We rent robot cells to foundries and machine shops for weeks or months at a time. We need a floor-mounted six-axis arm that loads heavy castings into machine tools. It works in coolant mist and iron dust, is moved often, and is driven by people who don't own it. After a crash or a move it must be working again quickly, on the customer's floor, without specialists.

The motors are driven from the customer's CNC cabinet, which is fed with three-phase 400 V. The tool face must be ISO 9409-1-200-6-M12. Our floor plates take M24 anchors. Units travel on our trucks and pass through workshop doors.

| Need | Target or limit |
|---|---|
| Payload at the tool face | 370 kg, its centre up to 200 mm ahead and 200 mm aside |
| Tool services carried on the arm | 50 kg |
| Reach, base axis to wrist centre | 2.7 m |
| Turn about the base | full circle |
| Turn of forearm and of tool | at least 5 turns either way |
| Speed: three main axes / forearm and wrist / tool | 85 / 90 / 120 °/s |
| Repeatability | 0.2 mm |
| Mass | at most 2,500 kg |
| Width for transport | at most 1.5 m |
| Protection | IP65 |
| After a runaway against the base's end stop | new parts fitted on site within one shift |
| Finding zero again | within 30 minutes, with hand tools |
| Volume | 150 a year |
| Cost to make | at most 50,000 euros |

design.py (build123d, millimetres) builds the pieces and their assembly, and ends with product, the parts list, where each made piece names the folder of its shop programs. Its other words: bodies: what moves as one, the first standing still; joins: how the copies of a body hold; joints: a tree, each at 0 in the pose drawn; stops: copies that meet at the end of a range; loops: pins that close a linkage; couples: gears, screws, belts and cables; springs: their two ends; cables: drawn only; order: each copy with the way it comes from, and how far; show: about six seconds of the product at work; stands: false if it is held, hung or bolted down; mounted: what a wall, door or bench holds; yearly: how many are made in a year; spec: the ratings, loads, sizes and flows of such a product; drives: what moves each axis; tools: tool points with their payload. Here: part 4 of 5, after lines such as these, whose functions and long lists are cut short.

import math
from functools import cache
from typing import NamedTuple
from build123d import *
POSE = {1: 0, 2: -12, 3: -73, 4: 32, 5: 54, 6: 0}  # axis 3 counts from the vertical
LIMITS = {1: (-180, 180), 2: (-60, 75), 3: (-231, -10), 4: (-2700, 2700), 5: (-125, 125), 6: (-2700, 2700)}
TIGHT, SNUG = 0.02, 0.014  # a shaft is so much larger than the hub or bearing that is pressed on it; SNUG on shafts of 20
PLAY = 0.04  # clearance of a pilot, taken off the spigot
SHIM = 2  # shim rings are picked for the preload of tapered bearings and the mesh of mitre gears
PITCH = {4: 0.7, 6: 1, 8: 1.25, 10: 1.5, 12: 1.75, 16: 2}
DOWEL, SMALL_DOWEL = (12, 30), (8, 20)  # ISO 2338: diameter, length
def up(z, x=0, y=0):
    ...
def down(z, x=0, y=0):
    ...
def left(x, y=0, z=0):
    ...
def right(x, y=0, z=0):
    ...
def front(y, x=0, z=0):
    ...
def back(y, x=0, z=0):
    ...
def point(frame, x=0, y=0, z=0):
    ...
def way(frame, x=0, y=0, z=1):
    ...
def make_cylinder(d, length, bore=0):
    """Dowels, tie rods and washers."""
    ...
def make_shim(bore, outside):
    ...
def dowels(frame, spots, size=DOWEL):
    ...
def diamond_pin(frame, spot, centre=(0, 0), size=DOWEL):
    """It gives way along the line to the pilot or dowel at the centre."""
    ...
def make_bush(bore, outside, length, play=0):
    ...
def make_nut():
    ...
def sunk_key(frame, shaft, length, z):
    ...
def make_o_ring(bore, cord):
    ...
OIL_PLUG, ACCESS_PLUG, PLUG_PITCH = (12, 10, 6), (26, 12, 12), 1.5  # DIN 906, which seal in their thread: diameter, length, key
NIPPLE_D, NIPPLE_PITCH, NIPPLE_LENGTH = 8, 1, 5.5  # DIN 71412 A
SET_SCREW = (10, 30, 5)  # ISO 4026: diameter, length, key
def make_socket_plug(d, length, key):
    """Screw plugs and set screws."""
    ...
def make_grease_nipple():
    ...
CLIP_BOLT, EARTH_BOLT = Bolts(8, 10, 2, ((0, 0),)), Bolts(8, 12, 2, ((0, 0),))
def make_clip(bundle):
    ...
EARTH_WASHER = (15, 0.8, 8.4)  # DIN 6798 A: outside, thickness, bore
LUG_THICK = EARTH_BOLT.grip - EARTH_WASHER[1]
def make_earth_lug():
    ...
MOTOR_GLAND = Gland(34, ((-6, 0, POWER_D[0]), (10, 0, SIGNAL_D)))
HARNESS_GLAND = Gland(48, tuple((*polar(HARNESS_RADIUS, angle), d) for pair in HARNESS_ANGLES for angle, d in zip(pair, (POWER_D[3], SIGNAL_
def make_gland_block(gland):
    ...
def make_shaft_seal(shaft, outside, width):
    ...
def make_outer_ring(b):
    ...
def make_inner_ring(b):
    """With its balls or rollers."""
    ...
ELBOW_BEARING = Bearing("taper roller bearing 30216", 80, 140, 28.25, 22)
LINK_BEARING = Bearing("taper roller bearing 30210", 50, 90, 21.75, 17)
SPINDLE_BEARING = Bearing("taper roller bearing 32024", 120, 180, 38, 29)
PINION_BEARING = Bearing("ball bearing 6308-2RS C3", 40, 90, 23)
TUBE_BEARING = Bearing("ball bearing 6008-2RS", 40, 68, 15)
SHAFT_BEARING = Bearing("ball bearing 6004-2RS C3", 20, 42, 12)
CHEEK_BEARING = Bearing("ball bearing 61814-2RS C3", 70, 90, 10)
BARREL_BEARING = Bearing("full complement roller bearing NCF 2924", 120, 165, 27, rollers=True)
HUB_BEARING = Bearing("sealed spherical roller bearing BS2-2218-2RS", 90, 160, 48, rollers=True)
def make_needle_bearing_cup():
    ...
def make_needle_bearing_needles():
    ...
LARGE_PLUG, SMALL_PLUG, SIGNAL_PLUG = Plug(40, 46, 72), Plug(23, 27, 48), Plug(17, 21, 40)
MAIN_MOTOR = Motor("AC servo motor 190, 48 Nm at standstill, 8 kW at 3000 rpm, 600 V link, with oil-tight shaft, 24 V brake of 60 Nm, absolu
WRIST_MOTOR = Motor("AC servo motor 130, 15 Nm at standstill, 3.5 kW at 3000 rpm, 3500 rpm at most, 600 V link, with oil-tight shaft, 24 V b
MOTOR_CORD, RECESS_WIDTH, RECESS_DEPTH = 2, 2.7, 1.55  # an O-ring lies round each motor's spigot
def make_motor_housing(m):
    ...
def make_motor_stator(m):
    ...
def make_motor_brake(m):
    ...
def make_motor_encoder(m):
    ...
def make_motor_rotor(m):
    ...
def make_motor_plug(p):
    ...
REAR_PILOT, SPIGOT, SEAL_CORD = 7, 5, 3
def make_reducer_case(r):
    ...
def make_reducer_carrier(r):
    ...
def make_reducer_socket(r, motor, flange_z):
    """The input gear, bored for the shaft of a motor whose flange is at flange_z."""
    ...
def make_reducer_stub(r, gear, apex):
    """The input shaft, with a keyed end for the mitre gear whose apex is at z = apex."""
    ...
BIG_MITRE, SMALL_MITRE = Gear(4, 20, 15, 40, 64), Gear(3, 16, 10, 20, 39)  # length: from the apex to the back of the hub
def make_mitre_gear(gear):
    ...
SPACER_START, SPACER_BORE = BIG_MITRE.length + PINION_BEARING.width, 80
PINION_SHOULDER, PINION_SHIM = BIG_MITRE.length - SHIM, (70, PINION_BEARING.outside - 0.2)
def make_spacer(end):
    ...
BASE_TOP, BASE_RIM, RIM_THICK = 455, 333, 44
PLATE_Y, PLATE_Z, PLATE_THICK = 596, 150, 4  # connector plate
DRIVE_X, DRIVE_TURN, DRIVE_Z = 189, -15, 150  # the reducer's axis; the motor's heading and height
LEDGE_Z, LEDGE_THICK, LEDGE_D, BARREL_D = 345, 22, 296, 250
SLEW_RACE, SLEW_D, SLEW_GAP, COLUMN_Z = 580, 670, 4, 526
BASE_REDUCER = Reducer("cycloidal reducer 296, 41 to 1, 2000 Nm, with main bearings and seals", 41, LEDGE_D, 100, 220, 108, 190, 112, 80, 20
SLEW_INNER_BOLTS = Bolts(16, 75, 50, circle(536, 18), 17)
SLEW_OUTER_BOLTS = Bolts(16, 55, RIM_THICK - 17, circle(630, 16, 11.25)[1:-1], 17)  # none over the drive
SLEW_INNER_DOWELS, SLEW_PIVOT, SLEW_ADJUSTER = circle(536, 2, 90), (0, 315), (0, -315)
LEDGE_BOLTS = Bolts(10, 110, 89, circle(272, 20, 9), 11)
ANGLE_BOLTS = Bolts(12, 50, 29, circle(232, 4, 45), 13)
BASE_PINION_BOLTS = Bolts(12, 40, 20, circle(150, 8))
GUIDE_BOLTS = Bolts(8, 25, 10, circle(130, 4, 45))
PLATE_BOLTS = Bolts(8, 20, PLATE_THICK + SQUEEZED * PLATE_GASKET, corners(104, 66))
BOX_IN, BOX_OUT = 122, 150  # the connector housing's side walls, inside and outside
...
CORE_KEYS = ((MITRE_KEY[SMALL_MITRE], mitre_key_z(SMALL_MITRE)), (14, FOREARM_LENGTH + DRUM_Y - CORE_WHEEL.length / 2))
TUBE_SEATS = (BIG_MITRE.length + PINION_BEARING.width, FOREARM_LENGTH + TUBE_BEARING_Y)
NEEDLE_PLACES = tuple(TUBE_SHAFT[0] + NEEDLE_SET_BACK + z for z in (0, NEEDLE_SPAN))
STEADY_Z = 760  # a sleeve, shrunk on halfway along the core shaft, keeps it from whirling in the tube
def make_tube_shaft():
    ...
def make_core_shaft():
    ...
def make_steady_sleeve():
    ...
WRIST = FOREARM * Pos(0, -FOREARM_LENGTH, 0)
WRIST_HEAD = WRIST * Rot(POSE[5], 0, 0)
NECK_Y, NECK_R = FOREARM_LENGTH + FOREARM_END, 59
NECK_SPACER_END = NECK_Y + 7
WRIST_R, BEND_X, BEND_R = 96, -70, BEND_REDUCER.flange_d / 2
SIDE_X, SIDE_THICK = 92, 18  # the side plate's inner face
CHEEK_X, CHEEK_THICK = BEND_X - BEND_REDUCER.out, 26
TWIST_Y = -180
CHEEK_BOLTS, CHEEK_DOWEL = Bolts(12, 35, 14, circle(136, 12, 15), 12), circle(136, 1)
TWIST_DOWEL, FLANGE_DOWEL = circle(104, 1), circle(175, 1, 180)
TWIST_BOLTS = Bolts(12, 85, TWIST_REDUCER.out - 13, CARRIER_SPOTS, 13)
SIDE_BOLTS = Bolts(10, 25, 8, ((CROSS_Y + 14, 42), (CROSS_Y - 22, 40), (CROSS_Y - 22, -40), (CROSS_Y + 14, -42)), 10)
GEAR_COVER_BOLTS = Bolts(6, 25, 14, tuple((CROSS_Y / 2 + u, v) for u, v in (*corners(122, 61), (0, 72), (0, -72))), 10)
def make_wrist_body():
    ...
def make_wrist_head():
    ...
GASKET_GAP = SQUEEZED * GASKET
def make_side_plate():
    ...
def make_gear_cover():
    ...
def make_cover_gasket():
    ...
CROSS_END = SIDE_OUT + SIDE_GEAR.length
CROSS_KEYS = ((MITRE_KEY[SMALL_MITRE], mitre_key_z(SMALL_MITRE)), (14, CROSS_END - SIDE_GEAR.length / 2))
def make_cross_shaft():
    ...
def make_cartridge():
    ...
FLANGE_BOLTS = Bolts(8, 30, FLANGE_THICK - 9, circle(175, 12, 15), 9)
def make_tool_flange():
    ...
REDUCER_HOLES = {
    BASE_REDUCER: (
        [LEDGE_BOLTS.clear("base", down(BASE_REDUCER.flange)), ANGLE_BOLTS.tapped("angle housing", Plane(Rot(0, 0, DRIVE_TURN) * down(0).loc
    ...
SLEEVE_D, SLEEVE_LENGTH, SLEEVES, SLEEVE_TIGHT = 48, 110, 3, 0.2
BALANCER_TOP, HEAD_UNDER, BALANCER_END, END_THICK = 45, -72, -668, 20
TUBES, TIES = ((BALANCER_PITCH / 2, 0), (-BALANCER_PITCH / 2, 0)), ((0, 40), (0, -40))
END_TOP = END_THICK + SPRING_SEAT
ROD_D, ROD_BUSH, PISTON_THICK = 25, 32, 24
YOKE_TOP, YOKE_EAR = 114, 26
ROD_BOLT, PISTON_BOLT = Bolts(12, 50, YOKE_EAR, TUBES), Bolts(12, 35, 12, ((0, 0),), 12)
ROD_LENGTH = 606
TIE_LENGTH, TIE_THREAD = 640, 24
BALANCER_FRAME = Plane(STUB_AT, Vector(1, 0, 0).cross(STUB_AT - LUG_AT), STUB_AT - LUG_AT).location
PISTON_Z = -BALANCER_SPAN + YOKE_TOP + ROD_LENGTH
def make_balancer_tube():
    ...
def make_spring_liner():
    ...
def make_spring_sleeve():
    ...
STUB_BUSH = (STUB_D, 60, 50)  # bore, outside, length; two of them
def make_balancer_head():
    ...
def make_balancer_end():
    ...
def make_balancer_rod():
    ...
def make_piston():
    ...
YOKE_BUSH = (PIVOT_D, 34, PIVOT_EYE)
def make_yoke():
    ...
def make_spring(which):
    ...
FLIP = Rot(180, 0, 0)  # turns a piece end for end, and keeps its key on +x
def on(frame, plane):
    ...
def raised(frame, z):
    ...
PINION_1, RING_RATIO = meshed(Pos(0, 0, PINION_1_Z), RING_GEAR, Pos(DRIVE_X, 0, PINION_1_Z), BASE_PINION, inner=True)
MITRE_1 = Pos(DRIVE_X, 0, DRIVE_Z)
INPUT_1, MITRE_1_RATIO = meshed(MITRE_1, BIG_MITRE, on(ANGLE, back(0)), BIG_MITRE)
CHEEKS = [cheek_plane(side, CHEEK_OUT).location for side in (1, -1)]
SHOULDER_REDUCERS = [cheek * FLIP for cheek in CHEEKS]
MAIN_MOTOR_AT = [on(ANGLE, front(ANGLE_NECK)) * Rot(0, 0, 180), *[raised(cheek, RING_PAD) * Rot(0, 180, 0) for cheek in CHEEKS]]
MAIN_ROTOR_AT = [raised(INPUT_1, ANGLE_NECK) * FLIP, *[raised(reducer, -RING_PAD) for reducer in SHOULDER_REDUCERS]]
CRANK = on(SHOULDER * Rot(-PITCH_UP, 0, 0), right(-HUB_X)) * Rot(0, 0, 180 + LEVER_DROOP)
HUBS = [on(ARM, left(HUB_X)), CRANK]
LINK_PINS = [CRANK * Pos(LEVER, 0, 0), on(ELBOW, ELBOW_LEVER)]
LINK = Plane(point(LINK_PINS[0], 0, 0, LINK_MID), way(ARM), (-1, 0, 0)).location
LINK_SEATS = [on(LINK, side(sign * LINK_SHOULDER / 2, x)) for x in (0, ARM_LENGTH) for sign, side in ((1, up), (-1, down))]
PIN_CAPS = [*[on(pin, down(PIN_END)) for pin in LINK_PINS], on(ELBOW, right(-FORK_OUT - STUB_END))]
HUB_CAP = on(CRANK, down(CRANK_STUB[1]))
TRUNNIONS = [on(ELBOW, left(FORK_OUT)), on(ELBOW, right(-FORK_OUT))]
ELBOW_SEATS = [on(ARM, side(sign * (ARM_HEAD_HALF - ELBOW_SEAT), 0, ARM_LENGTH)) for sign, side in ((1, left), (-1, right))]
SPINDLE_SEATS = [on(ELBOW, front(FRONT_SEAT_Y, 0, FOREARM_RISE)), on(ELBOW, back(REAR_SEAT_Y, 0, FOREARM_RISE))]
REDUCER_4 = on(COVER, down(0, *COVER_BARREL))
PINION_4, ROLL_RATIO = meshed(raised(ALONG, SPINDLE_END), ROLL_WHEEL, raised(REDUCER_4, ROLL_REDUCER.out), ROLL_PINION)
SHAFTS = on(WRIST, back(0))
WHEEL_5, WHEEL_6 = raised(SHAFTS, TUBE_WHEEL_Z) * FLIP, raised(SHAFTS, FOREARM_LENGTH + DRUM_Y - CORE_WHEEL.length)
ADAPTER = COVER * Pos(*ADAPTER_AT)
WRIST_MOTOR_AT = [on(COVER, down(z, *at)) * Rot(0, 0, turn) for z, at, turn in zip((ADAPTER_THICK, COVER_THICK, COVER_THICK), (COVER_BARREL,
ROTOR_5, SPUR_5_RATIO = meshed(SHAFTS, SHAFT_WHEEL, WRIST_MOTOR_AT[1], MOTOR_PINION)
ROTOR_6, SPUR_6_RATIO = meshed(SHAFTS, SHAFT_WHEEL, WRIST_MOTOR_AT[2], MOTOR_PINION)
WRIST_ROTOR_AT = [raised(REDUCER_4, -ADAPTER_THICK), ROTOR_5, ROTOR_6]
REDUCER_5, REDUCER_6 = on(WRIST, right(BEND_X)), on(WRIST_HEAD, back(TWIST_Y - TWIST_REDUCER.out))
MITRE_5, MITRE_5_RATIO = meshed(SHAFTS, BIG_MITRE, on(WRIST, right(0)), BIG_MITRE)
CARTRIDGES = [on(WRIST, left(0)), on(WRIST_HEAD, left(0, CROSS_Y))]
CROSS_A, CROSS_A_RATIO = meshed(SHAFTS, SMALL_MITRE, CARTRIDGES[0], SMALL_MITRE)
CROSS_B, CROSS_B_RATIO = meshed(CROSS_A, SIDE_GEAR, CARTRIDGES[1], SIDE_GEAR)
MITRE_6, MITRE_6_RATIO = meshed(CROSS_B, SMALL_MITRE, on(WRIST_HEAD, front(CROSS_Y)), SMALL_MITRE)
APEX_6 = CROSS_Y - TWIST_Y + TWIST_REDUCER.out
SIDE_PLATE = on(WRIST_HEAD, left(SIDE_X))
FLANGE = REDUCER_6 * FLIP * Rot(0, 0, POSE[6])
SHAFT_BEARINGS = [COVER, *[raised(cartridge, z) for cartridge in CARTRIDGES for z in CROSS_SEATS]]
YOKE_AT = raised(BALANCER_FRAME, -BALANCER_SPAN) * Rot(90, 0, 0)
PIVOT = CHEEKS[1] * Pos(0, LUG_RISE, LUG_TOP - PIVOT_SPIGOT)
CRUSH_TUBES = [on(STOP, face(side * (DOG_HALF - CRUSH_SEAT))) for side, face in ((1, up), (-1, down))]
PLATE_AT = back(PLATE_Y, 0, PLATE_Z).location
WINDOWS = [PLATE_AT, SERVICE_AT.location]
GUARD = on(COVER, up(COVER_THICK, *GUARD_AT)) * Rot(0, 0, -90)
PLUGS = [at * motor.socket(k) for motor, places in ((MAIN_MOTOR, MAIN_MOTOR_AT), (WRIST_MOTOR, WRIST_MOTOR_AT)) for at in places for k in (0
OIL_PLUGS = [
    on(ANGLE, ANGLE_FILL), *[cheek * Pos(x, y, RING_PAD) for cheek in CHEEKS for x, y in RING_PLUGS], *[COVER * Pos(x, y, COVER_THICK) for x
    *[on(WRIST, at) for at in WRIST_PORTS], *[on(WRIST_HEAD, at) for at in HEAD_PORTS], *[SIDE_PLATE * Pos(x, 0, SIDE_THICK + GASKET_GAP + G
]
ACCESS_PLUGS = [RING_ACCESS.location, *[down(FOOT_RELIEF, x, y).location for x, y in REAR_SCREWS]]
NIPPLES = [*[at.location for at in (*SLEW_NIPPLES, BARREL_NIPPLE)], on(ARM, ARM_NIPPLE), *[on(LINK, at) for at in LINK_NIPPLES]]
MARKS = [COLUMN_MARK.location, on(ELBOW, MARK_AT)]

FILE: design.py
MOTOR_GLANDS = [*[at.offset(STRAP_THICK).location for at in GLANDS.values()], BASE_GLAND.location]
HARNESS_GLANDS = [COLUMN_GLAND.location, on(ARM, ARM_GLAND)]
CLIPS = [right(BOX_IN, CLIP_Y, CLIP_Z).location * Rot(0, 0, 90), on(GUARD, GUARD_CLIP)]
EARTH = right(BOX_IN, EARTH_Y, CLIP_Z).location * Rot(0, 0, 120)
O_RING_Z = -REAR_PILOT / 2


def o_ring(reducer):
    return make_o_ring(reducer.groove, SEAL_CORD)


if __name__ == "__main__":
    assembly = Compound(
        children=[
            Pos() * make_base(),  # Base-1
            Pos(0, 0, BASE_TOP) * make_cable_guide(),  # Cable guide-1
            *GUIDE_BOLTS.screws(Pos(0, 0, BASE_TOP)),  # Guide screw
            STOP * make_stop_dog(),  # Stop dog-1
            *[at * make_stop_buffer() for at in CRUSH_TUBES],  # Stop buffer
            STOP * make_stop_bar(),  # Stop bar-1
            raised(STOP_LOCK.location, SET_SCREW[1] + STOP_BAR_D / 2 - 0.05 - STOP_REACH) * make_socket_plug(*SET_SCREW),  # Stop set screw-1
            CLIPS[0] * make_clip(BASE_BUNDLE),  # Base clip-1
            CLIPS[1] * make_clip(GUARD_BUNDLE),  # Elbow clip-1
            *[screw for at in CLIPS for screw in CLIP_BOLT.screws(at)],  # Clip screw
            EARTH * make_earth_lug(),  # Earth lug-1
            raised(EARTH, LUG_THICK) * make_cylinder(*EARTH_WASHER),  # Earth lock washer-1
            *EARTH_BOLT.screws(EARTH),  # Earth screw
            *[at * make_plate_gasket() for at in WINDOWS],  # Plate gasket
            raised(PLATE_AT, PLATE_BOLTS.grip - PLATE_THICK) * make_connector_plate(),  # Connector plate-1
            raised(WINDOWS[1], PLATE_BOLTS.grip - PLATE_THICK) * make_service_cover(),  # Service cover-1
            *[screw for at in WINDOWS for screw in PLATE_BOLTS.screws(at)],  # Plate screw
            PLATE_AT * Pos(*HOUSING_SPOTS[0], PLATE_BOLTS.grip) * make_connector(),  # Power connector-1
            PLATE_AT * Pos(*HOUSING_SPOTS[1], PLATE_BOLTS.grip) * make_connector(),  # Encoder connector-1
            *HOUSING_BOLTS.screws(raised(PLATE_AT, PLATE_BOLTS.grip)),  # Connector screw
            Pos() * make_slewing_outer_ring(),  # Slewing outer ring-1
            Pos() * make_slewing_inner_ring(),  # Slewing inner ring-1
            *SLEW_OUTER_BOLTS.screws(down(BASE_TOP).location),  # Outer ring screw
            *SLEW_INNER_BOLTS.screws(down(COLUMN_Z).location),  # Inner ring screw
            *dowels(Pos(0, 0, BASE_TOP), (SLEW_PIVOT,)),  # Dowel
            Pos(*SLEW_ADJUSTER, BASE_TOP) * make_eccentric_pin(),  # Eccentric pin-1
            *dowels(Pos(0, 0, COLUMN_Z), SLEW_INNER_DOWELS),  # Dowel
            *dowels(COVER, from_back(COVER_DOWELS)[:1]),  # Dowel
            diamond_pin(COVER, *from_back(COVER_DOWELS)[::-1]),  # Diamond pin-1
            diamond_pin(HUBS[0], *HUB_DOWELS),  # Diamond pin-2
            diamond_pin(HUBS[1], *HUB_DOWELS),  # Diamond pin-3
            diamond_pin(raised(ALONG, SPINDLE_TIP), *WHEEL_DOWELS),  # Diamond pin-4
            diamond_pin(PINION_4, *ROLL_PINION_DOWELS),  # Diamond pin-5
            *[dowel for at in MARKS for dowel in dowels(at, ((0, 0),), SMALL_DOWEL)],  # Small dowel
            diamond_pin(raised(ALONG, SPINDLE_FACE) * FLIP, *SPINDLE_DOWEL, size=SMALL_DOWEL),  # Small diamond pin-1
            diamond_pin(raised(ALONG, FOREARM_END) * FLIP, *WRIST_DOWEL, size=SMALL_DOWEL),  # Small diamond pin-2
            diamond_pin(on(WRIST_HEAD, right(CHEEK_X)) * FLIP, *CHEEK_DOWEL, size=SMALL_DOWEL),  # Small diamond pin-3
            diamond_pin(on(WRIST_HEAD, back(TWIST_Y)) * FLIP, *TWIST_DOWEL, size=SMALL_DOWEL),  # Small diamond pin-4
            diamond_pin(FLANGE * FLIP, *FLANGE_DOWEL, size=SMALL_DOWEL),  # Small diamond pin-5
            DRIVE_1 * make_reducer_case(BASE_REDUCER),  # Axis 1 reducer case-1
            raised(PINION_1, -BASE_REDUCER.out) * make_reducer_carrier(BASE_REDUCER),  # Axis 1 reducer carrier-1
            DRIVE_1 * make_reducer_stub(BASE_REDUCER, BIG_MITRE, -ANGLE_TOP),  # Axis 1 reducer input-1
            raised(DRIVE_1, O_RING_Z) * o_ring(BASE_REDUCER),  # Base O-ring-1
            *LEDGE_BOLTS.screws(down(LEDGE_Z, DRIVE_X).location),  # Ledge screw
            PINION_1 * make_base_pinion(),  # Base pinion-1
            *BASE_PINION_BOLTS.screws(PINION_1),  # Base pinion screw
            raised(PINION_1, JOURNAL[0]) * make_outer_ring(BARREL_BEARING),  # Barrel bearing outer ring-1
            raised(PINION_1, JOURNAL[0]) * make_inner_ring(BARREL_BEARING),  # Barrel bearing inner ring-1
            ANGLE * make_angle_housing(),  # Angle housing-1
            *ANGLE_BOLTS.screws(on(ANGLE, down(ANGLE_TOP))),  # Angle housing screw
            INPUT_1 * make_input_shaft(),  # Input shaft-1
            *[at * make_mitre_gear(BIG_MITRE) for at in (MITRE_1, INPUT_1, SHAFTS, MITRE_5)],  # Large mitre gear
            *[sunk_key(at, 40, *TUBE_KEYS[0]) for at in (INPUT_1, SHAFTS)],  # Large mitre key
            *[raised(at, BIG_MITRE.length) * make_outer_ring(PINION_BEARING) for at in (INPUT_1, SHAFTS)],  # Pinion bearing outer ring
            *[raised(at, BIG_MITRE.length) * make_inner_ring(PINION_BEARING) for at in (INPUT_1, SHAFTS)],  # Pinion bearing inner ring
            raised(INPUT_1, SPACER_START + SHIM) * make_spacer(INPUT_SPACER_END),  # Input spacer-1
            *[raised(at, z) * make_shim(*PINION_SHIM) for at in (INPUT_1, SHAFTS) for z in (PINION_SHOULDER, SPACER_START)],  # Pinion shim
            *[at * make_motor_housing(MAIN_MOTOR) for at in MAIN_MOTOR_AT],  # Main motor housing
            *[at * make_motor_stator(MAIN_MOTOR) for at in MAIN_MOTOR_AT],  # Main motor stator
            *[at * make_motor_brake(MAIN_MOTOR) for at in MAIN_MOTOR_AT],  # Main motor brake
            *[at * make_motor_encoder(MAIN_MOTOR) for at in MAIN_MOTOR_AT],  # Main motor encoder
            *[at * make_motor_rotor(MAIN_MOTOR) for at in MAIN_ROTOR_AT],  # Main motor rotor
            *[raised(at, RECESS_DEPTH / 2) * make_o_ring(MAIN_MOTOR.pilot, MOTOR_CORD) for at in MAIN_MOTOR_AT],  # Main motor O-ring
            *[screw for at in MAIN_MOTOR_AT for screw in MAIN_MOTOR.bolts.screws(at * FLIP)],  # Main motor screw
            *[at * make_motor_plug(LARGE_PLUG) for at in PLUGS[:6:2]],  # Main motor plug
            *[at * make_motor_plug(SMALL_PLUG) for at in PLUGS[6::2]],  # Motor plug
            *[at * make_motor_plug(SIGNAL_PLUG) for at in PLUGS[1::2]],  # Signal plug
            *[at * make_socket_plug(*OIL_PLUG) for at in OIL_PLUGS],  # Oil plug
            *[at * make_socket_plug(*ACCESS_PLUG) for at in ACCESS_PLUGS],  # Access plug
            *[at * make_grease_nipple() for at in NIPPLES],  # Grease nipple
            Pos() * make_column(),  # Column-1
            on(Pos(), down(FLOOR_Z - 1 + FLOOR_SEAL[2])) * make_shaft_seal(*FLOOR_SEAL),  # Floor seal-1
            *[seat.location * make_buffer(*ARM_BUFFER) for seat in ARM_BUFFER_SEATS],  # Arm buffer
            RATING_AT.location * make_rating_plate(),  # Rating plate-1
            *RATING_BOLTS.screws(RATING_AT.location),  # Rating plate screw
            *[at.location * make_gland_strap() for at in GLANDS.values()],  # Gland strap
            *[at * make_gland_block(MOTOR_GLAND) for at in MOTOR_GLANDS],  # Gland block
            *[at * make_gland_block(HARNESS_GLAND) for at in HARNESS_GLANDS],  # Harness block
            *[screw for at in MOTOR_GLANDS for screw in MOTOR_GLAND.bolts().screws(at)],  # Gland screw
            *[screw for at in HARNESS_GLANDS for screw in HARNESS_GLAND.bolts().screws(at)],  # Gland screw
            *[screw for at in GLANDS.values() for screw in STRAP_BOLT.screws(at.location)],  # Strap screw
            *[at * make_reducer_case(SHOULDER_REDUCER) for at in SHOULDER_REDUCERS],  # Shoulder reducer case
            *[raised(hub, SHOULDER_REDUCER.out) * FLIP * make_reducer_carrier(SHOULDER_REDUCER) for hub in HUBS],  # Shoulder reducer carrier
            *[at * make_reducer_socket(SHOULDER_REDUCER, MAIN_MOTOR, -RING_PAD) for at in SHOULDER_REDUCERS],  # Shoulder reducer input
            *[raised(at, O_RING_Z) * o_ring(SHOULDER_REDUCER) for at in SHOULDER_REDUCERS],  # Shoulder O-ring

            *[screw for hub in HUBS for screw in HUB_BOLTS.screws(hub)],  # Hub screw
            *[at * make_motor_ring() for at in CHEEKS],  # Motor ring
            *[screw for at in CHEEKS for screw in RING_BOLTS.screws(raised(at, -SHOULDER_REDUCER.flange))],  # Ring screw
            ARM * make_lower_arm(),  # Lower arm-1
            CRANK * make_crank(),  # Crank-1
            on(CRANK, down(CRANK_STUB[0])) * make_outer_ring(HUB_BEARING),  # Hub bearing outer ring-1
            on(CRANK, down(CRANK_STUB[0])) * make_inner_ring(HUB_BEARING),  # Hub bearing inner ring-1
            HUB_CAP * make_cap(HUB_CAP_D),  # Hub cap-1
            *[on(ARM, seat) * make_buffer(*LINK_BUFFER) for seat in LINK_BUFFER_SEATS],  # Link buffer
            LINK * make_rear_link(),  # Rear link-1
            *[at * make_link_pin() for at in LINK_PINS],  # Link pin
            *[raised(at, PIN_END) * make_shim(LINK_BEARING.bore, 62) for at in LINK_PINS],  # Link shim
            *[screw for at in LINK_PINS for screw in PIN_BOLTS.screws(at)],  # Pin screw
            *[at * make_cap(PIN_CAP_D, CAP_SPIGOT) for at in PIN_CAPS],  # Pin cap
            *[screw for at in (*PIN_CAPS, HUB_CAP) for screw in PIN_CAP_BOLT.screws(at)],  # Pin cap screw
            *[at * make_outer_ring(LINK_BEARING) for at in LINK_SEATS],  # Link bearing outer ring
            *[at * make_inner_ring(LINK_BEARING) for at in LINK_SEATS],  # Link bearing inner ring
            *[raised(at, (LINK_WIDTH - LINK_SHOULDER) / 2 - LINK_SEAL_WIDTH) * make_shaft_seal(PIN_D, LINK_BEARING.outside, LINK_SEAL_WIDTH) for at in LINK_SEATS],  # Link seal
            *[at * make_outer_ring(ELBOW_BEARING) for at in ELBOW_SEATS],  # Elbow bearing outer ring
            *[at * make_inner_ring(ELBOW_BEARING) for at in ELBOW_SEATS],  # Elbow bearing inner ring
            *[raised(at, ELBOW_SEAT - ELBOW_SEAL_WIDTH) * make_shaft_seal(TRUNNION_D, ELBOW_BEARING.outside, ELBOW_SEAL_WIDTH) for at in ELBOW_SEATS],  # Elbow seal
            ELBOW * make_elbow_housing(),  # Elbow housing-1
            TRUNNIONS[0] * make_trunnion("left"),  # Left trunnion-1
            TRUNNIONS[1] * make_trunnion("right"),  # Right trunnion-1
            *[raised(at, TRUNNION_SHOULDER - SHIM) * make_shim(ELBOW_BEARING.bore, 100) for at in TRUNNIONS],  # Elbow shim
            *[screw for at in TRUNNIONS for screw in TRUNNION_BOLTS.screws(at)],  # Trunnion screw
            *[at * make_zero_mark() for at in MARKS],  # Zero mark
            *[screw for at in MARKS for screw in MARK_BOLTS.screws(at)],  # Zero mark screw
            raised(on(ELBOW, TRAY_AT), TRAY_THICK) * Rot(0, 180, 0) * make_service_tray(),  # Service tray-1
            *TRAY_BOLTS.screws(on(ELBOW, TRAY_AT)),  # Tray screw
            *[at * make_outer_ring(SPINDLE_BEARING) for at in SPINDLE_SEATS],  # Spindle bearing outer ring
            *[at * make_inner_ring(SPINDLE_BEARING) for at in SPINDLE_SEATS],  # Spindle bearing inner ring
            on(ELBOW, FOREARM_AXIS.offset(NOSE_Y)) * make_shaft_seal(150, SPINDLE_BEARING.outside, 15),  # Spindle seal-1
            ALONG * make_spindle(),  # Spindle-1
            raised(ALONG, SPINDLE_END) * make_shim(SPINDLE_BEARING.bore, 150),  # Spindle shim-1
            raised(ALONG, SPINDLE_END + SHIM) * make_roll_wheel(),  # Roll wheel-1
            *WHEEL_BOLTS.screws(raised(ALONG, SPINDLE_TIP)),  # Roll wheel screw
            COVER * make_back_cover(),  # Back cover-1
            *COVER_BOLTS._replace(spots=from_back(COVER_BOLTS.spots)).screws(COVER),  # Back cover screw
            ADAPTER * make_roll_adapter(),  # Roll adapter-1
            raised(ADAPTER, COVER_THICK - RECESS_DEPTH / 2) * make_o_ring(ADAPTER_SPIGOT, MOTOR_CORD),  # Adapter O-ring-1
            *BARREL_BOLTS.screws(ADAPTER),  # Barrel screw
            *ADAPTER_BOLTS.screws(raised(ADAPTER, COVER_THICK)),  # Adapter screw
            GUARD * make_cable_guard(),  # Cable guard-1
            *GUARD_BOLTS.screws(on(COVER, up(COVER_THICK, *GUARD_AT))),  # Guard screw
            REDUCER_4 * make_reducer_case(ROLL_REDUCER),  # Axis 4 reducer case-1
            raised(PINION_4, -ROLL_REDUCER.out) * make_reducer_carrier(ROLL_REDUCER),  # Axis 4 reducer carrier-1
            REDUCER_4 * make_reducer_socket(ROLL_REDUCER, WRIST_MOTOR, -ADAPTER_THICK),  # Axis 4 reducer input-1
            *[raised(at, O_RING_Z) * o_ring(ROLL_REDUCER) for at in (REDUCER_4, REDUCER_6)],  # Wrist O-ring
            raised(REDUCER_5, O_RING_Z) * o_ring(BEND_REDUCER),  # Axis 5 O-ring-1
            *ROLL_CASE_BOLTS.screws(REDUCER_4),  # Axis 4 case screw
            PINION_4 * make_roll_pinion(),  # Roll pinion-1
            *ROLL_PINION_BOLTS.screws(PINION_4),  # Roll pinion screw
            *[at * make_motor_housing(WRIST_MOTOR) for at in WRIST_MOTOR_AT],  # Wrist motor housing
            *[at * make_motor_stator(WRIST_MOTOR) for at in WRIST_MOTOR_AT],  # Wrist motor stator
            *[at * make_motor_brake(WRIST_MOTOR) for at in WRIST_MOTOR_AT],  # Wrist motor brake
            *[at * make_motor_encoder(WRIST_MOTOR) for at in WRIST_MOTOR_AT],  # Wrist motor encoder
            *[at * make_motor_rotor(WRIST_MOTOR) for at in WRIST_ROTOR_AT],  # Wrist motor rotor
            *[raised(at, RECESS_DEPTH / 2) * make_o_ring(WRIST_MOTOR.pilot, MOTOR_CORD) for at in WRIST_MOTOR_AT],  # Wrist motor O-ring
            *[screw for at in WRIST_MOTOR_AT for screw in WRIST_MOTOR.bolts.screws(at * FLIP)],  # Wrist motor screw
            raised(ROTOR_5, PINION_END) * FLIP * make_spur_gear(MOTOR_PINION),  # Motor pinion-1
            raised(ROTOR_6, WRIST_MOTOR.collar) * make_spur_gear(MOTOR_PINION),  # Motor pinion-2
            *[raised(at, PINION_END) * make_cylinder(*PINION_WASHER) for at in (ROTOR_5, ROTOR_6)],  # Pinion washer
            *[screw for at in (ROTOR_5, ROTOR_6) for screw in PINION_BOLT.screws(raised(at, WRIST_MOTOR.reach))],  # Pinion screw
            ALONG * make_forearm_tube(),  # Forearm tube-1
            *FOREARM_BOLTS.screws(on(ALONG, down(SPINDLE_FACE))),  # Forearm screw
            SHAFTS * make_tube_shaft(),  # Tube shaft-1
            WHEEL_5 * make_tube_wheel(),  # Tube wheel-1
            raised(ALONG, SPINDLE_TIP - TUBE_SEAL[2]) * make_shaft_seal(TUBE_SEAL[0], TUBE_SEAL[1] + TIGHT, TUBE_SEAL[2]),  # Tube seal-1
            raised(SHAFTS, TUBE_WHEEL_Z - CORE_SEAL[2]) * make_shaft_seal(CORE_SEAL[0], CORE_SEAL[1] + TIGHT, CORE_SEAL[2]),  # Core seal-1
            raised(WHEEL_6, -THRUST_WASHER[1]) * make_cylinder(*THRUST_WASHER),  # Thrust washer-1
            sunk_key(SHAFTS, 40, *TUBE_KEYS[1]),  # Tube wheel key-1
            raised(SHAFTS, TUBE_SEATS[1]) * make_outer_ring(TUBE_BEARING),  # Tube bearing outer ring-1
            raised(SHAFTS, TUBE_SEATS[1]) * make_inner_ring(TUBE_BEARING),  # Tube bearing inner ring-1
            raised(SHAFTS, TUBE_SHAFT[1] - BUSH_LENGTH) * make_bush(20, BUSH_D, BUSH_LENGTH, 0.06),  # Shaft bush-1
            raised(SHAFTS, STEADY_Z) * make_steady_sleeve(),  # Steady sleeve-1
            *[raised(SHAFTS, z) * make_needle_bearing_cup() for z in NEEDLE_PLACES],  # Needle bearing cup
            *[raised(SHAFTS, z) * make_needle_bearing_needles() for z in NEEDLE_PLACES],  # Needle bearing needles
            raised(SHAFTS, THRUST_Z) * make_cylinder(*MITRE_WASHER),  # Mitre washer-1
            SHAFTS * make_core_shaft(),  # Core shaft-1
            WHEEL_6 * make_spur_gear(CORE_WHEEL),  # Core wheel-1
            *[at * make_outer_ring(SHAFT_BEARING) for at in SHAFT_BEARINGS],  # Shaft bearing outer ring
            *[at * make_inner_ring(SHAFT_BEARING) for at in SHAFT_BEARINGS],  # Shaft bearing inner ring
            WRIST * make_wrist_body(),  # Wrist body-1
            *WRIST_BOLTS.screws(on(WRIST, front(NECK_Y))),  # Wrist screw
            raised(SHAFTS, SPACER_START + SHIM) * make_spacer(NECK_SPACER_END),  # Neck spacer-1
            REDUCER_5 * make_reducer_case(BEND_REDUCER),  # Axis 5 reducer case-1
            on(WRIST_HEAD, right(BEND_X)) * make_reducer_carrier(BEND_REDUCER),  # Axis 5 reducer carrier-1
            raised(MITRE_5, -BEND_X) * make_reducer_stub(BEND_REDUCER, BIG_MITRE, BEND_X),  # Axis 5 reducer input-1
            *BEND_CASE_BOLTS.screws(REDUCER_5),  # Axis 5 case screw
            WRIST_HEAD * make_wrist_head(),  # Wrist head-1
            *CHEEK_BOLTS.screws(on(WRIST_HEAD, right(CHEEK_X))),  # Cheek screw
            *[at * make_cartridge() for at in CARTRIDGES],  # Cartridge
            *[at * make_cross_shaft() for at in (CROSS_A, CROSS_B)],  # Cross shaft
            *[raised(at, SMALL_MITRE.length) * make_shim(SHAFT_BEARING.bore, 28) for at in (CROSS_A, CROSS_B)],  # Cross shim
            *[at * make_mitre_gear(SMALL_MITRE) for at in (SHAFTS, CROSS_A, CROSS_B, MITRE_6)],  # Small mitre gear
            *[sunk_key(at, 20, *CROSS_KEYS[0]) for at in (SHAFTS, CROSS_A, CROSS_B)],  # Small key
            *[sunk_key(at, 20, *CROSS_KEYS[1]) for at in (CROSS_A, CROSS_B)],  # Small key
            sunk_key(SHAFTS, 20, *CORE_KEYS[1]),  # Small key-6
            *[raised(at, CROSS_END) * FLIP * make_spur_gear(SIDE_GEAR) for at in (CROSS_A, CROSS_B)],  # Side gear
            raised(SIDE_PLATE, 3) * make_outer_ring(CHEEK_BEARING),  # Cheek bearing outer ring-1
            raised(SIDE_PLATE, 3) * make_inner_ring(CHEEK_BEARING),  # Cheek bearing inner ring-1
            SIDE_PLATE * make_side_plate(),  # Side plate-1
            *SIDE_BOLTS.screws(SIDE_PLATE),  # Side plate screw
            raised(SIDE_PLATE, SIDE_THICK) * make_cover_gasket(),  # Cover gasket-1
            raised(SIDE_PLATE, SIDE_THICK + GASKET_GAP) * make_gear_cover(),  # Gear cover-1
            *GEAR_COVER_BOLTS.screws(raised(SIDE_PLATE, SIDE_THICK)),  # Gear cover screw
            FLANGE * FLIP * make_reducer_case(TWIST_REDUCER),  # Axis 6 reducer case-1
            REDUCER_6 * make_reducer_carrier(TWIST_REDUCER),  # Axis 6 reducer carrier-1
            raised(MITRE_6, APEX_6) * FLIP * make_reducer_stub(TWIST_REDUCER, SMALL_MITRE, APEX_6),  # Axis 6 reducer input-1
            *TWIST_BOLTS.screws(on(WRIST_HEAD, front(TWIST_Y))),  # Axis 6 carrier screw
            FLANGE * make_tool_flange(),  # Tool flange-1
            *FLANGE_BOLTS.screws(FLANGE),  # Flange screw
            BALANCER_FRAME * make_balancer_head(),  # Balancer head-1
            *[raised(on(BALANCER_FRAME, side(0)), BALANCER_THICK / 2 - STUB_BUSH[2]) * make_bush(*STUB_BUSH) for side in (back, front)],  # Stub bush
            raised(BALANCER_FRAME, BALANCER_END + END_TOP) * make_balancer_tube(),  # Balancer tube-1
            *[BALANCER_FRAME * Pos(x, y, BALANCER_END + END_TOP) * make_spring_liner() for x, y in TUBES],  # Spring liner
            *[BALANCER_FRAME * Pos(x, y, PISTON_Z - (SLEEVES - k) * SLEEVE_LENGTH) * make_spring_sleeve() for k in range(SLEEVES) for x, y in TUBES],  # Spring sleeve
            raised(BALANCER_FRAME, BALANCER_END) * make_balancer_end(),  # Balancer end-1
            *[BALANCER_FRAME * Pos(x, y, BALANCER_END) * make_bush(ROD_D, ROD_BUSH, END_THICK, 0.08) for x, y in TUBES],  # Rod bush
            *[BALANCER_FRAME * Pos(x, y, HEAD_UNDER + TIE_THREAD - TIE_LENGTH) * make_cylinder(16, TIE_LENGTH) for x, y in TIES],  # Tie rod
            *[on(BALANCER_FRAME, down(BALANCER_END, x, y)) * make_nut() for x, y in TIES],  # Tie nut
            *[BALANCER_FRAME * Pos(x, y, BALANCER_END + END_THICK) * make_spring("outer") for x, y in TUBES],  # Outer spring
            *[BALANCER_FRAME * Pos(x, y, BALANCER_END + END_THICK) * make_spring("inner") for x, y in TUBES],  # Inner spring
            *[BALANCER_FRAME * Pos(x, y, PISTON_Z - ROD_LENGTH) * make_balancer_rod() for x, y in TUBES],  # Balancer rod
            *[BALANCER_FRAME * Pos(x, y, PISTON_Z) * make_piston() for x, y in TUBES],  # Piston
            *[screw for x, y in TUBES for screw in PISTON_BOLT.screws(BALANCER_FRAME * Pos(x, y, PISTON_Z))],  # Piston screw
            YOKE_AT * make_yoke(),  # Yoke-1
            raised(YOKE_AT, -PIVOT_EYE / 2) * make_bush(*YOKE_BUSH, 0.02),  # Yoke bush-1
            *ROD_BOLT.screws(on(YOKE_AT, front(YOKE_TOP))),  # Rod screw
            PIVOT * make_pivot_sleeve(),  # Pivot sleeve-1
            *PIVOT_BOLT.screws(PIVOT),  # Pivot screw
        ]
    )


# ---------------------------------------------------------------- the product
SILVER, BLACK = "#c9cacc paint", "#2a2a2c paint"


def each(name, count, first=1):
    return [f"{name}-{k}" for k in range(first, first + count)]


def some(names, *numbers):
    """These copies of each of the names, which commas divide."""
    return [f"{name}-{k}" for name in names.split(", ") for k in numbers or (1,)]


def made(material, finish, *names):
    return {name: {"folder": name.lower().replace(" ", "_"), "material": material, "finish": finish} for name in names}


def bought(name, material, finish, grams=None, **more):
    return {"bought": name, "material": material, "finish": finish, **({"grams": grams} if grams else {}), **more}


def thread(frame, d, depth, male=False, pitch=None):
    return {"male": male, "d": d, "pitch": pitch or PITCH[d], "from": frame.position, "to": point(frame, 0, 0, -depth)}


def threads(groups):
    return [thread(place, holes.d, holes.thread, pitch=holes.pitch) for holes in groups if holes.thread for place in holes.places()]


def motor_pieces(name, m, *grams):
    tapped = {"housing": [thread(m.socket(k), plug.thread, 12, pitch=1) for k, plug in enumerate(m.plugs)], "rotor": threads([m.end_thread])}
    parts = (("housing", "aluminium", BLACK), ("stator", "steel and copper", "copper"), ("brake", "steel", "blackened steel"), ("encoder", "FR4 and aluminium", "green plastic"), ("rotor", "steel", "bright steel"))
    return {f"{name} {part}": bought(m.name, material, finish, g, **({"threads": tapped[part]} if part in tapped else {})) for (part, material, finish), g in zip(parts, grams)}


def reducer_pieces(name, r, finish, *grams):
    parts = zip(("case", "carrier", "input"), (finish, "grey steel", "bright steel"), grams, (*REDUCER_HOLES[r], []))
    return {f"{name} reducer {part}": bought(r.name, "alloy steel", look, g, **({"threads": threads(holes)} if threads(holes) else {})) for part, look, g, holes in parts}


def bearing_pieces(name, b, grams):
    title = f"{b.name}, {b.bore} x {b.outside} x {b.width}"
    return {f"{name} bearing {ring} ring": bought(title, "bearing steel 100Cr6", "ground steel", round(grams * share)) for ring, share in (("outer", 0.4), ("inner", 0.6))}


# All screws are of class 12.9. They go in with threadlocker, which also seals those that pass into a gear room
SCREWS = {
    "Guide screw": GUIDE_BOLTS, "Pivot screw": PIVOT_BOLT, "Plate screw": PLATE_BOLTS, "Connector screw": HOUSING_BOLTS, "Outer ring screw": SLEW_OUTER_BOLTS,
    "Inner ring screw": SLEW_INNER_BOLTS, "Ledge screw": LEDGE_BOLTS, "Base pinion screw": BASE_PINION_BOLTS, "Angle housing screw": ANGLE_BOLTS,
    "Main motor screw": MAIN_MOTOR.bolts, "Gland screw": GLAND_BOLTS, "Strap screw": STRAP_BOLT, "Hub screw": HUB_BOLTS, "Ring screw": RING_BOLTS,
    "Pin screw": PIN_BOLTS, "Pin cap screw": PIN_CAP_BOLT, "Trunnion screw": TRUNNION_BOLTS, "Zero mark screw": MARK_BOLTS,
    "Tray screw": TRAY_BOLTS, "Roll wheel screw": WHEEL_BOLTS, "Back cover screw": COVER_BOLTS, "Guard screw": GUARD_BOLTS, "Axis 4 case screw": ROLL_CASE_BOLTS,
    "Roll pinion screw": ROLL_PINION_BOLTS, "Wrist motor screw": WRIST_MOTOR.bolts, "Forearm screw": FOREARM_BOLTS, "Wrist screw": WRIST_BOLTS,
    "Axis 5 case screw": BEND_CASE_BOLTS, "Cheek screw": CHEEK_BOLTS, "Side plate screw": SIDE_BOLTS, "Gear cover screw": GEAR_COVER_BOLTS,
    "Axis 6 carrier screw": TWIST_BOLTS, "Flange screw": FLANGE_BOLTS, "Piston screw": PISTON_BOLT, "Rod screw": ROD_BOLT, "Pinion screw": PINION_BOLT,
    "Clip screw": CLIP_BOLT, "Earth screw": EARTH_BOLT, "Barrel screw": BARREL_BOLTS, "Adapter screw": ADAPTER_BOLTS, "Rating plate screw": RATING_BOLTS,
}


def screws(names, *sets):
    """The screws of these sets (the first, if none is named) of each of the names."""
    return [copy for name in names.split(", ") for k in sets or (1,) for copy in each(name, len(SCREWS[name].spots), (k - 1) * len(SCREWS[name].spots) + 1)]


SLEWING_RING = "crossed roller slewing ring 470 x 670 x 71, inner gear module 6, 80 teeth, sealed"
NEEDLE_BEARING = "drawn cup needle bearing HK2020, 20 x 26 x 20"
PIECES = {
    **made("ductile iron", SILVER, "Base", "Angle housing", "Column", "Motor ring", "Lower arm", "Crank", "Rear link", "Elbow housing", "Forearm tube", "Wrist body", "Wrist head"),
    **made("aluminium A356", SILVER, "Gear cover"),
    **made("aluminium 6061-T6", SILVER, "Back cover", "Side plate", "Zero mark", "Balancer head", "Balancer end"),
    **made("aluminium 6063-T6", SILVER, "Balancer tube"),
    **made("alloy steel 42CrMo4", SILVER, "Left trunnion", "Right trunnion", "Link pin", "Pin cap", "Hub cap", "Spindle", "Stop dog"),
    **made("alloy steel 42CrMo4", "bright steel", "Input shaft", "Cross shaft", "Cartridge", "Tube shaft", "Eccentric pin"),
    **made("bearing steel 100Cr6", "bright steel", "Core shaft"),
    **made("alloy steel 42CrMo4", "blackened steel", "Tool flange", "Pivot sleeve", "Stop bar"),
    **made("case-hardening steel 16MnCr5", "bright steel", "Base pinion", "Roll wheel", "Roll pinion", "Tube wheel", "Core wheel", "Motor pinion", "Side gear", "Large mitre gear", "Small mitre gear"),
    **made("hardened shaft steel", "ground steel", "Balancer rod"),
    **made("steel C45", SILVER, "Yoke", "Roll adapter"),
    **made("mild steel S235", SILVER, "Connector plate", "Gland strap", "Service tray", "Cable guard", "Service cover", "Stop buffer"),
    **made("mild steel S235", "bright steel", "Neck spacer", "Input spacer"),
    **made("phosphor bronze", "bronze", "Piston", "Steady sleeve"),
    **made("acetal (POM)", "white plastic", "Spring liner", "Spring sleeve"),
    **made("aluminium 5052-H32", "black anodised aluminium", "Rating plate"),
    **made("aluminium 6061-T6", "grey anodised aluminium", "Cable guide"),
    **made("rubber NBR", "black rubber", "Plate gasket", "Cover gasket"),
    **made("spring steel", "blackened steel", "Outer spring", "Inner spring"),
    **{name: {"bought": f"ISO4762 M{bolts.size}x{bolts.length}", "finish": "blackened steel"} for name, bolts in SCREWS.items()},
    **motor_pieces("Main motor", MAIN_MOTOR, 11000, 16500, 4500, 400, 9600),
    **motor_pieces("Wrist motor", WRIST_MOTOR, 3400, 4600, 1500, 300, 2700),
    **reducer_pieces("Axis 1", BASE_REDUCER, SILVER, 26000, 21000, 2200),
    **reducer_pieces("Shoulder", SHOULDER_REDUCER, "#3c3c3e paint", 38000, 61000, 2500),
    **reducer_pieces("Axis 4", ROLL_REDUCER, "grey steel", 4600, 8200, 500),
    **reducer_pieces("Axis 5", BEND_REDUCER, SILVER, 8200, 14000, 1400),
    **reducer_pieces("Axis 6", TWIST_REDUCER, SILVER, 4600, 8200, 400),
    **bearing_pieces("Elbow", ELBOW_BEARING, 1650),
    **bearing_pieces("Link", LINK_BEARING, 550),
    **bearing_pieces("Spindle", SPINDLE_BEARING, 3250),
    **bearing_pieces("Pinion", PINION_BEARING, 630),
    **bearing_pieces("Tube", TUBE_BEARING, 190),
    **bearing_pieces("Shaft", SHAFT_BEARING, 70),
    **bearing_pieces("Cheek", CHEEK_BEARING, 140),
    **bearing_pieces("Barrel", BARREL_BEARING, 1700),
    **bearing_pieces("Hub", HUB_BEARING, 3800),
    "Needle bearing cup": bought(NEEDLE_BEARING, "case-hardened sheet steel", "bright steel", 13.2),
    "Needle bearing needles": bought(NEEDLE_BEARING, "bearing steel 100Cr6 needles in a steel cage", "bright steel", 10.8),
    "Slewing outer ring": bought(SLEWING_RING, "alloy steel 42CrMo4", SILVER, 43000, threads=threads(SLEW_OUTER_HOLES)),
    "Slewing inner ring": bought(SLEWING_RING, "alloy steel 42CrMo4", "grey steel", 41000),
    "Link seal": bought("rotary shaft seal 70 x 90 x 10, type A, nbr", "rubber", "black rubber", 50),
    "Elbow seal": bought("rotary shaft seal 110 x 140 x 12, type A, nbr", "rubber", "black rubber", 130),
    "Floor seal": bought("rotary shaft seal 110 x 140 x 12, type A, nbr", "rubber", "black rubber", 130),
    "Spindle seal": bought("rotary shaft seal 150 x 180 x 15, type A, nbr", "rubber", "black rubber", 220),
    **{f"{name} seal": bought("rotary shaft seal {} x {} x {}, type A, nbr".format(*size), "rubber", "black rubber", grams) for name, size, grams in (("Tube", TUBE_SEAL, 35), ("Core", CORE_SEAL, 6))},
    **{f"{name} O-ring": {"bought": f"ORING {r.groove}x{SEAL_CORD}"} for name, r in (("Base", BASE_REDUCER), ("Shoulder", SHOULDER_REDUCER), ("Wrist", ROLL_REDUCER), ("Axis 5", BEND_REDUCER))},
    "Adapter O-ring": {"bought": f"ORING {ADAPTER_SPIGOT}x{MOTOR_CORD}"},

    **{f"{name} motor O-ring": {"bought": f"ORING {m.pilot}x{MOTOR_CORD}"} for name, m in (("Main", MAIN_MOTOR), ("Wrist", WRIST_MOTOR))},
    **{f"{name} shim": bought(f"shim ring {size} x {SHIM}, steel, DIN 988", "steel", "bright steel") for name, size in (("Link", "50 x 62"), ("Elbow", "80 x 100"), ("Spindle", "120 x 150"), ("Pinion", "70 x 90"), ("Cross", "20 x 28"))},
    **{name: {"bought": "ISO2338 {}x{}".format(*size)} for name, size in (("Dowel", DOWEL), ("Small dowel", SMALL_DOWEL))},
    **{name: bought("straight diamond locating pin {} x {}, shank p6, head {:g}, hardened steel".format(*size, size[0] - PLAY), "steel", "bright steel") for name, size in (("Diamond pin", DOWEL), ("Small diamond pin", SMALL_DOWEL))},
    "Stop set screw": {"bought": "ISO4026 M{}x{}".format(*SET_SCREW), "finish": "blackened steel"},
    "Tie rod": bought(f"double-end stud M16x{TIE_LENGTH}, 8.8", "steel", "zinc steel", 980, threads=[thread(Pos(0, 0, z), 16, 38, male=True) for z in (38, TIE_LENGTH)]),
    "Pinion washer": bought("washer ISO 7094 8, 9 x 28 x 3", "steel", "zinc steel"),
    "Tie nut": {"bought": "ISO4032 M16"},
    **{name: bought(f"parallel key DIN6885 A {size}, steel C45", "steel C45", "bright steel") for name, size in (("Large mitre key", "12 x 8 x 20"), ("Tube wheel key", "12 x 8 x 25"), ("Small key", "6 x 6 x 14"))},
    **{name: bought(f"sintered bronze bush {size}", "sintered bronze", "bronze") for name, size in (("Shaft bush", "20 x 26 x 20"), ("Stub bush", "50 x 60 x 50"), ("Rod bush", "25 x 32 x 20"))},
    "Yoke bush": bought("wrapped composite bush 30 x 34 x 30", "steel, bronze and PTFE", "zinc steel"),
    "Thrust washer": bought("sintered bronze thrust washer 20 x 42 x 3", "sintered bronze", "bronze"),
    "Mitre washer": bought("sintered bronze thrust washer 20 x 35 x 3", "sintered bronze", "bronze"),
    **{name: bought(f"polyurethane buffer {d} x {h} with stud M{size}", "polyurethane rubber", "black rubber", threads=[thread(Pos(), size, stud, male=True)]) for name, (d, h, size, stud) in (("Arm buffer", ARM_BUFFER), ("Link buffer", LINK_BUFFER))},
    **{name: bought(f"taper screw plug DIN906 M{d}x{PLUG_PITCH}, steel, hexagon socket {key}", "steel", "zinc steel", threads=[thread(Pos(), d, length, male=True, pitch=PLUG_PITCH)]) for name, (d, length, key) in (("Oil plug", OIL_PLUG), ("Access plug", ACCESS_PLUG))},
    "Grease nipple": bought("grease nipple M8x1, DIN 71412 A, straight", "zinc steel", "zinc steel", 4.4, threads=[thread(Pos(), NIPPLE_D, NIPPLE_LENGTH, male=True, pitch=NIPPLE_PITCH)]),
    **{
        name: bought(f"keyed circular plug M{plug.thread}, {rating}, IP67, with cable clamp", "zinc", "nickel", grams, threads=[thread(Pos(), plug.thread, 10, male=True, pitch=1)])
        for name, plug, rating, grams in (("Main motor plug", LARGE_PLUG, "630 V 75 A", 420), ("Motor plug", SMALL_PLUG, "630 V 30 A", 110), ("Signal plug", SIGNAL_PLUG, "12 poles, 60 V 3 A", 50))
    },
    "Power connector": bought("heavy-duty bulkhead connector 24 B, modular, 690 V, 9 contacts of 70 A, 9 of 40 A and 12 of 10 A, with earth contact", "aluminium", "grey paint", 620),
    "Encoder connector": bought("heavy-duty bulkhead connector 24 B, 108 poles, 250 V 10 A", "aluminium", "grey paint", 450),
    "Gland block": bought("cable entry frame with two grommets and strain relief", "PA6", "black plastic", 70),
    "Harness block": bought("cable entry frame with six grommets and strain relief", "PA6", "black plastic", 110),
    **{f"{name} clip": bought(f"rubber-lined cable clip DIN 3016-1 {d} x 20", "steel and rubber", "black rubber", d) for name, d in (("Base", BASE_BUNDLE), ("Elbow", GUARD_BUNDLE))},
    "Earth lug": bought("bare ring terminal 10 mm2, M8", "copper", "tin"),
    "Earth lock washer": bought("toothed lock washer DIN 6798 A 8.4", "spring steel", "zinc steel"),
}
MOTOR_PARTS = "{0} housing, {0} stator, {0} brake, {0} encoder"
MAIN, SMALL = MOTOR_PARTS.format("Main motor"), MOTOR_PARTS.format("Wrist motor")
BODIES = {
    "base": ["Base-1"],
    "stop dog": some("Stop dog") + some("Stop buffer", 1, 2),
    "pinion 1": some("Base pinion, Axis 1 reducer carrier, Barrel bearing inner ring") + screws("Base pinion screw"),
    "input 1": some("Axis 1 reducer input, Large mitre gear"),
    "rotor 1": some("Main motor rotor, Input shaft, Large mitre key, Pinion bearing inner ring") + some("Large mitre gear", 2),
    "column": some("Column, Slewing inner ring, Floor seal, Zero mark, Small dowel, Harness block, Rating plate, Pivot sleeve, Pivot screw") + some("Arm buffer, Gland strap, Gland block, Shoulder reducer case, Shoulder O-ring, Motor ring", 1, 2)
    + some(MAIN + ", Main motor O-ring, Main motor plug, Signal plug, Dowel", 2, 3) + each("Oil plug", 4, 2)
    + screws("Inner ring screw, Zero mark screw, Rating plate screw") + screws("Gland screw, Strap screw, Ring screw", 1, 2) + screws("Gland screw", 4) + screws("Main motor screw", 2, 3),
    "rotor 2": ["Main motor rotor-2", "Shoulder reducer input-1"],
    "rotor 3": ["Main motor rotor-3", "Shoulder reducer input-2"],
    "lower arm": some("Lower arm, Shoulder reducer carrier, Hub bearing outer ring") + screws("Hub screw") + some("Elbow bearing outer ring, Elbow seal, Link buffer", 1, 2) + ["Harness block-2", "Diamond pin-2", "Grease nipple-5"] + screws("Gland screw", 5),
    "crank": some("Crank, Link pin, Link shim, Pin cap, Hub cap, Hub bearing inner ring") + some("Pin cap screw", 1, 4) + ["Shoulder reducer carrier-2", "Diamond pin-3"] + screws("Hub screw", 2) + screws("Pin screw") + some("Link bearing inner ring", 1, 2),
    "rear link": some("Rear link") + some("Link bearing outer ring, Link seal", 1, 2, 3, 4) + some("Grease nipple", 6, 7),
    "elbow": some("Elbow housing, Left trunnion, Right trunnion, Service tray, Spindle seal, Back cover, Roll adapter, Adapter O-ring, Cable guard, Elbow clip, Axis 4 reducer case, Wrist O-ring, Shaft bearing outer ring")
    + some("Elbow bearing inner ring, Elbow shim, Spindle bearing outer ring", 1, 2) + some("Link pin, Link shim, Zero mark, Small dowel, Clip screw", 2) + some("Pin cap, Pin cap screw", 2, 3) + some("Link bearing inner ring", 3, 4) + ["Dowel-4", "Diamond pin-1"] + some("Oil plug", 6, 7)
    + some(SMALL + ", Wrist motor O-ring, Motor plug", 1, 2, 3) + each("Signal plug", 3, 4) + screws("Pin screw, Zero mark screw", 2) + screws("Trunnion screw", 1, 2) + screws("Wrist motor screw", 1, 2, 3)
    + screws("Tray screw, Back cover screw, Barrel screw, Adapter screw, Guard screw, Axis 4 case screw"),
    "pinion 4": some("Roll pinion, Axis 4 reducer carrier") + some("Diamond pin", 5) + screws("Roll pinion screw"),
    "rotor 4": some("Wrist motor rotor, Axis 4 reducer input"),
    "rotor 5": some("Wrist motor rotor", 2) + some("Motor pinion, Pinion washer, Pinion screw"),
    "rotor 6": some("Wrist motor rotor", 3) + some("Motor pinion, Pinion washer, Pinion screw", 2),
    "forearm": some("Forearm tube, Spindle, Spindle shim, Roll wheel, Tube bearing outer ring, Tube seal, Wrist body, Neck spacer, Axis 5 reducer case, Axis 5 O-ring, Cartridge, Cheek bearing inner ring") + some("Spindle bearing inner ring", 1, 2)
    + some("Pinion bearing outer ring", 2) + some("Shaft bearing outer ring", 2, 3) + some("Pinion shim", 3, 4) + some("Small diamond pin", 1, 2) + some("Diamond pin", 4) + some("Oil plug", 10, 11) + screws("Roll wheel screw, Forearm screw, Wrist screw, Axis 5 case screw"),
    "tube shaft": some("Tube shaft, Tube wheel, Tube wheel key, Tube bearing inner ring, Mitre washer, Shaft bush, Core seal") + some("Needle bearing cup, Needle bearing needles", 1, 2) + some("Large mitre key, Pinion bearing inner ring", 2) + some("Large mitre gear", 3),
    "input 5": ["Axis 5 reducer input-1", "Large mitre gear-4"],
    "core shaft": some("Core shaft, Core wheel, Small mitre gear, Shaft bearing inner ring, Steady sleeve, Thrust washer") + some("Small key", 1, 6),
    "cross shaft 1": some("Cross shaft, Cross shim, Side gear") + some("Small mitre gear", 2) + some("Small key", 2, 4) + some("Shaft bearing inner ring", 2, 3),
    "head": some("Wrist head, Axis 5 reducer carrier, Cheek bearing outer ring, Side plate, Cover gasket, Gear cover, Axis 6 reducer carrier") + some("Cartridge", 2) + some("Shaft bearing outer ring", 4, 5) + some("Small diamond pin", 3, 4) + each("Oil plug", 4, 12)
    + screws("Cheek screw, Side plate screw, Gear cover screw, Axis 6 carrier screw"),
    "cross shaft 2": some("Cross shaft, Cross shim, Side gear", 2) + some("Small mitre gear", 3) + some("Small key", 3, 5) + some("Shaft bearing inner ring", 4, 5),
    "input 6": ["Axis 6 reducer input-1", "Small mitre gear-4"],
    "flange": some("Tool flange, Axis 6 reducer case") + ["Wrist O-ring-2", "Small diamond pin-5"] + screws("Flange screw"),
    "balancer": some("Balancer head, Balancer tube, Balancer end") + some("Stub bush, Rod bush, Tie rod, Tie nut, Outer spring, Inner spring, Spring liner", 1, 2),
    "balancer rods": some("Yoke, Yoke bush") + some("Balancer rod, Piston, Piston screw", 1, 2) + each("Spring sleeve", 2 * SLEEVES) + screws("Rod screw"),
}
# Gears and inner rings are warmed to 100 degrees and slid on; every gear has a key as well. A sleeve backs the first cone of a link eye while its pin goes in
PRESSED = [
    *zip(each("Dowel", 4) + each("Small dowel", 2), some("Base, Column, Column, Elbow housing, Column, Elbow housing")),
    *zip(each("Diamond pin", 5), some("Elbow housing, Lower arm, Crank, Spindle, Axis 4 reducer carrier")),
    *zip(each("Small diamond pin", 5), some("Spindle, Forearm tube, Wrist head, Wrist head, Tool flange")),
    *zip(each("Large mitre gear", 4), some("Axis 1 reducer input, Input shaft, Tube shaft, Axis 5 reducer input")),
    *zip(each("Small mitre gear", 4), ["Core shaft-1", "Cross shaft-1", "Cross shaft-2", "Axis 6 reducer input-1"]),
    *zip(some("Tube wheel, Core wheel") + some("Side gear", 1, 2), some("Tube shaft, Core shaft") + some("Cross shaft", 1, 2)),
    *zip(each("Pinion bearing inner ring", 2), some("Input shaft, Tube shaft")),
    *zip(each("Pinion bearing outer ring", 2), some("Angle housing, Wrist body")),
    *[(copy, "Rear link-1") for copy in some("Link bearing outer ring, Link seal", 1, 2, 3, 4)],
    *zip(each("Link bearing inner ring", 4), some("Link pin", 1, 1, 2, 2)),
    *[(copy, "Lower arm-1") for copy in some("Elbow bearing outer ring, Elbow seal", 1, 2)],
    *[(copy, "Elbow housing-1") for copy in some("Spindle bearing outer ring", 1, 2) + some("Spindle seal")],
    *[(copy, "Spindle-1") for copy in some("Spindle bearing inner ring", 1, 2) + some("Tube seal")],
    *[(copy, "Tube shaft-1") for copy in some("Shaft bush, Tube bearing inner ring") + each("Needle bearing cup", 2)],
    *zip(each("Shaft bearing outer ring", 4, 2), some("Cartridge", 1, 1, 2, 2)),
    *zip(each("Shaft bearing inner ring", 5), some("Core shaft") + some("Cross shaft", 1, 1, 2, 2)),
    *zip(each("Cartridge", 2), some("Wrist body, Wrist head")),
    *zip(some("Floor seal, Core seal, Steady sleeve"), some("Column, Tube wheel, Core shaft")),
    *zip(some("Barrel bearing inner ring, Hub bearing inner ring, Cheek bearing inner ring, Cheek bearing outer ring"), some("Base pinion, Crank, Wrist body, Side plate")),
    *zip(each("Stop buffer", 2), some("Stop dog", 1, 1)),
    *zip(some("Stub bush, Rod bush", 1, 2) + some("Yoke bush"), some("Balancer head, Balancer end", 1, 1) + some("Yoke")),
    *zip(each("Spring sleeve", 2 * SLEEVES), some("Balancer rod", 1, 2) * SLEEVES),
]


def hinge(name, parent, child, frame, sense=1, axis=None, **more):
    limits = {"range": [limit - POSE[axis] for limit in LIMITS[axis]]} if axis else {}
    return {"name": name, "type": "hinge", "on": parent, "moves": child, "at": frame.position, "axis": way(frame) * sense, **limits, **more}


def shaft(name, parent, frame):
    return hinge(name, parent, name, frame)


def couple(follower, drive, ratio, between, **more):
    return {"follows": follower, "drive": drive, "ratio": ratio, "between": between, **more}


def reduced(rotor, drive, name, ratio, k=1, output="carrier"):
    return couple(rotor, drive, ratio, some(f"{name} reducer input, {name} reducer {output}", k), unit=True)


JOINTS = [
    hinge("axis 1", "base", "column", Pos(0, 0, SLEW_MID), axis=1),
    hinge("axis 2", "column", "lower arm", HUBS[0], axis=2),
    hinge("axis 3", "column", "crank", CRANK, axis=3),  # the control also keeps the sum of axes 2 and 3 within -156 and -30 degrees
    hinge("elbow pivot", "lower arm", "elbow", on(ELBOW, left(0))),
    hinge("link pivot", "crank", "rear link", LINK),
    hinge("axis 4", "elbow", "forearm", ALONG, -1, axis=4),
    hinge("axis 5", "forearm", "head", on(WRIST, left(0)), axis=5),
    hinge("axis 6", "head", "flange", FLANGE, axis=6),
    hinge("balancer swing", "elbow", "balancer", on(BALANCER_FRAME, back(0))),
    {"name": "balancer stroke", "type": "slide", "on": "balancer", "moves": "balancer rods", "at": point(BALANCER_FRAME, 0, 0, BALANCER_END), "axis": -way(BALANCER_FRAME), "range": [-8, 200]},
    {"name": "stop dog", "type": "slide", "on": "base", "moves": "stop dog", "at": STOP.position, "axis": way(STOP), "range": [-DOG_TRAVEL, DOG_TRAVEL]},
    shaft("pinion 1", "base", PINION_1),
    shaft("input 1", "base", DRIVE_1),
    shaft("rotor 1", "base", raised(INPUT_1, ANGLE_NECK)),
    shaft("rotor 2", "column", CHEEKS[0]),
    shaft("rotor 3", "column", CHEEKS[1]),
    shaft("pinion 4", "elbow", PINION_4),
    shaft("rotor 4", "elbow", REDUCER_4),
    shaft("input 5", "forearm", REDUCER_5),
    shaft("tube shaft", "forearm", raised(SHAFTS, BIG_MITRE.length)),
    shaft("rotor 5", "elbow", ROTOR_5),
    shaft("input 6", "head", REDUCER_6 * FLIP),
    shaft("cross shaft 2", "head", raised(CROSS_B, SIDE_X)),
    shaft("cross shaft 1", "head", raised(CROSS_A, SIDE_X)),
    shaft("core shaft", "elbow", raised(SHAFTS, CORE_SHAFT[1] - SHAFT_BEARING.width / 2)),
    shaft("rotor 6", "elbow", ROTOR_6),
]
COUPLES = [
    couple("pinion 1", "axis 1", RING_RATIO, some("Base pinion, Slewing inner ring")),
    reduced("input 1", "pinion 1", "Axis 1", BASE_REDUCER.ratio),
    couple("rotor 1", "input 1", MITRE_1_RATIO, some("Large mitre gear", 2, 1)),
    reduced("rotor 2", "axis 2", "Shoulder", SHOULDER_REDUCER.ratio),
    reduced("rotor 3", "axis 3", "Shoulder", SHOULDER_REDUCER.ratio, 2),
    couple("pinion 4", "axis 4", -ROLL_RATIO, some("Roll pinion, Roll wheel")),
    reduced("rotor 4", "pinion 4", "Axis 4", ROLL_REDUCER.ratio),
    reduced("input 5", "axis 5", "Axis 5", -BEND_REDUCER.ratio),
    couple("tube shaft", "input 5", MITRE_5_RATIO, some("Large mitre gear", 3, 4)),
    couple("rotor 5", "tube shaft", SPUR_5_RATIO, some("Motor pinion, Tube wheel")),  # it follows the sum of tube shaft and axis 4
    reduced("input 6", "axis 6", "Axis 6", -TWIST_REDUCER.ratio, output="case"),
    couple("cross shaft 2", "input 6", MITRE_6_RATIO, some("Small mitre gear", 3, 4)),
    couple("cross shaft 1", "cross shaft 2", CROSS_B_RATIO, some("Side gear", 1, 2)),
    couple("core shaft", "cross shaft 1", CROSS_A_RATIO, some("Small mitre gear", 1, 2)),  # it follows the sum of cross shaft, axis 5 and axis 4
    couple("rotor 6", "core shaft", SPUR_6_RATIO, ["Motor pinion-2", "Core wheel-1"]),
]


def put(copies, frame, travel):
    """They come along the frame's z, from its far side."""
    return {"put": some(copies) if isinstance(copies, str) else copies, "from": way(frame), "travel": travel}


def screwed(name, frame, *sets):
    return put(screws(name, *sets), frame, SCREWS[name].length + SCREWS[name].size + 2)


def screwed_round(name, frame, travel):
    """A ring of screws under a flange: each is brought in from the side, then along its hole."""
    return [{"put": [copy], "path": [way(frame) * travel, way(frame, x, y, 0)]} for copy, (x, y) in zip(screws(name), SCREWS[name].spots)]


def under_rim(copy, x, y):
    """The two screws over the connector housing come in through the floor, while the base lies on its assembly stand."""
    return {"put": [copy], "path": [[0, 0, -490]] if (x, y) in REAR_SCREWS else [[0, 0, -142], [x, y, 0]]}


def shimmed(pin, shim, frame):
    """A pin, with the shim ring that is slid on from its tip."""
    return group(pin, [pin], put([shim], frame * FLIP, 60))


def keyed(copy, frame):
    return put([copy], frame * Rot(0, 90, 0), 12)


def group(name, first, *steps):
    return {"group": name, "steps": [{"put": some(first) if isinstance(first, str) else first}, *steps]}
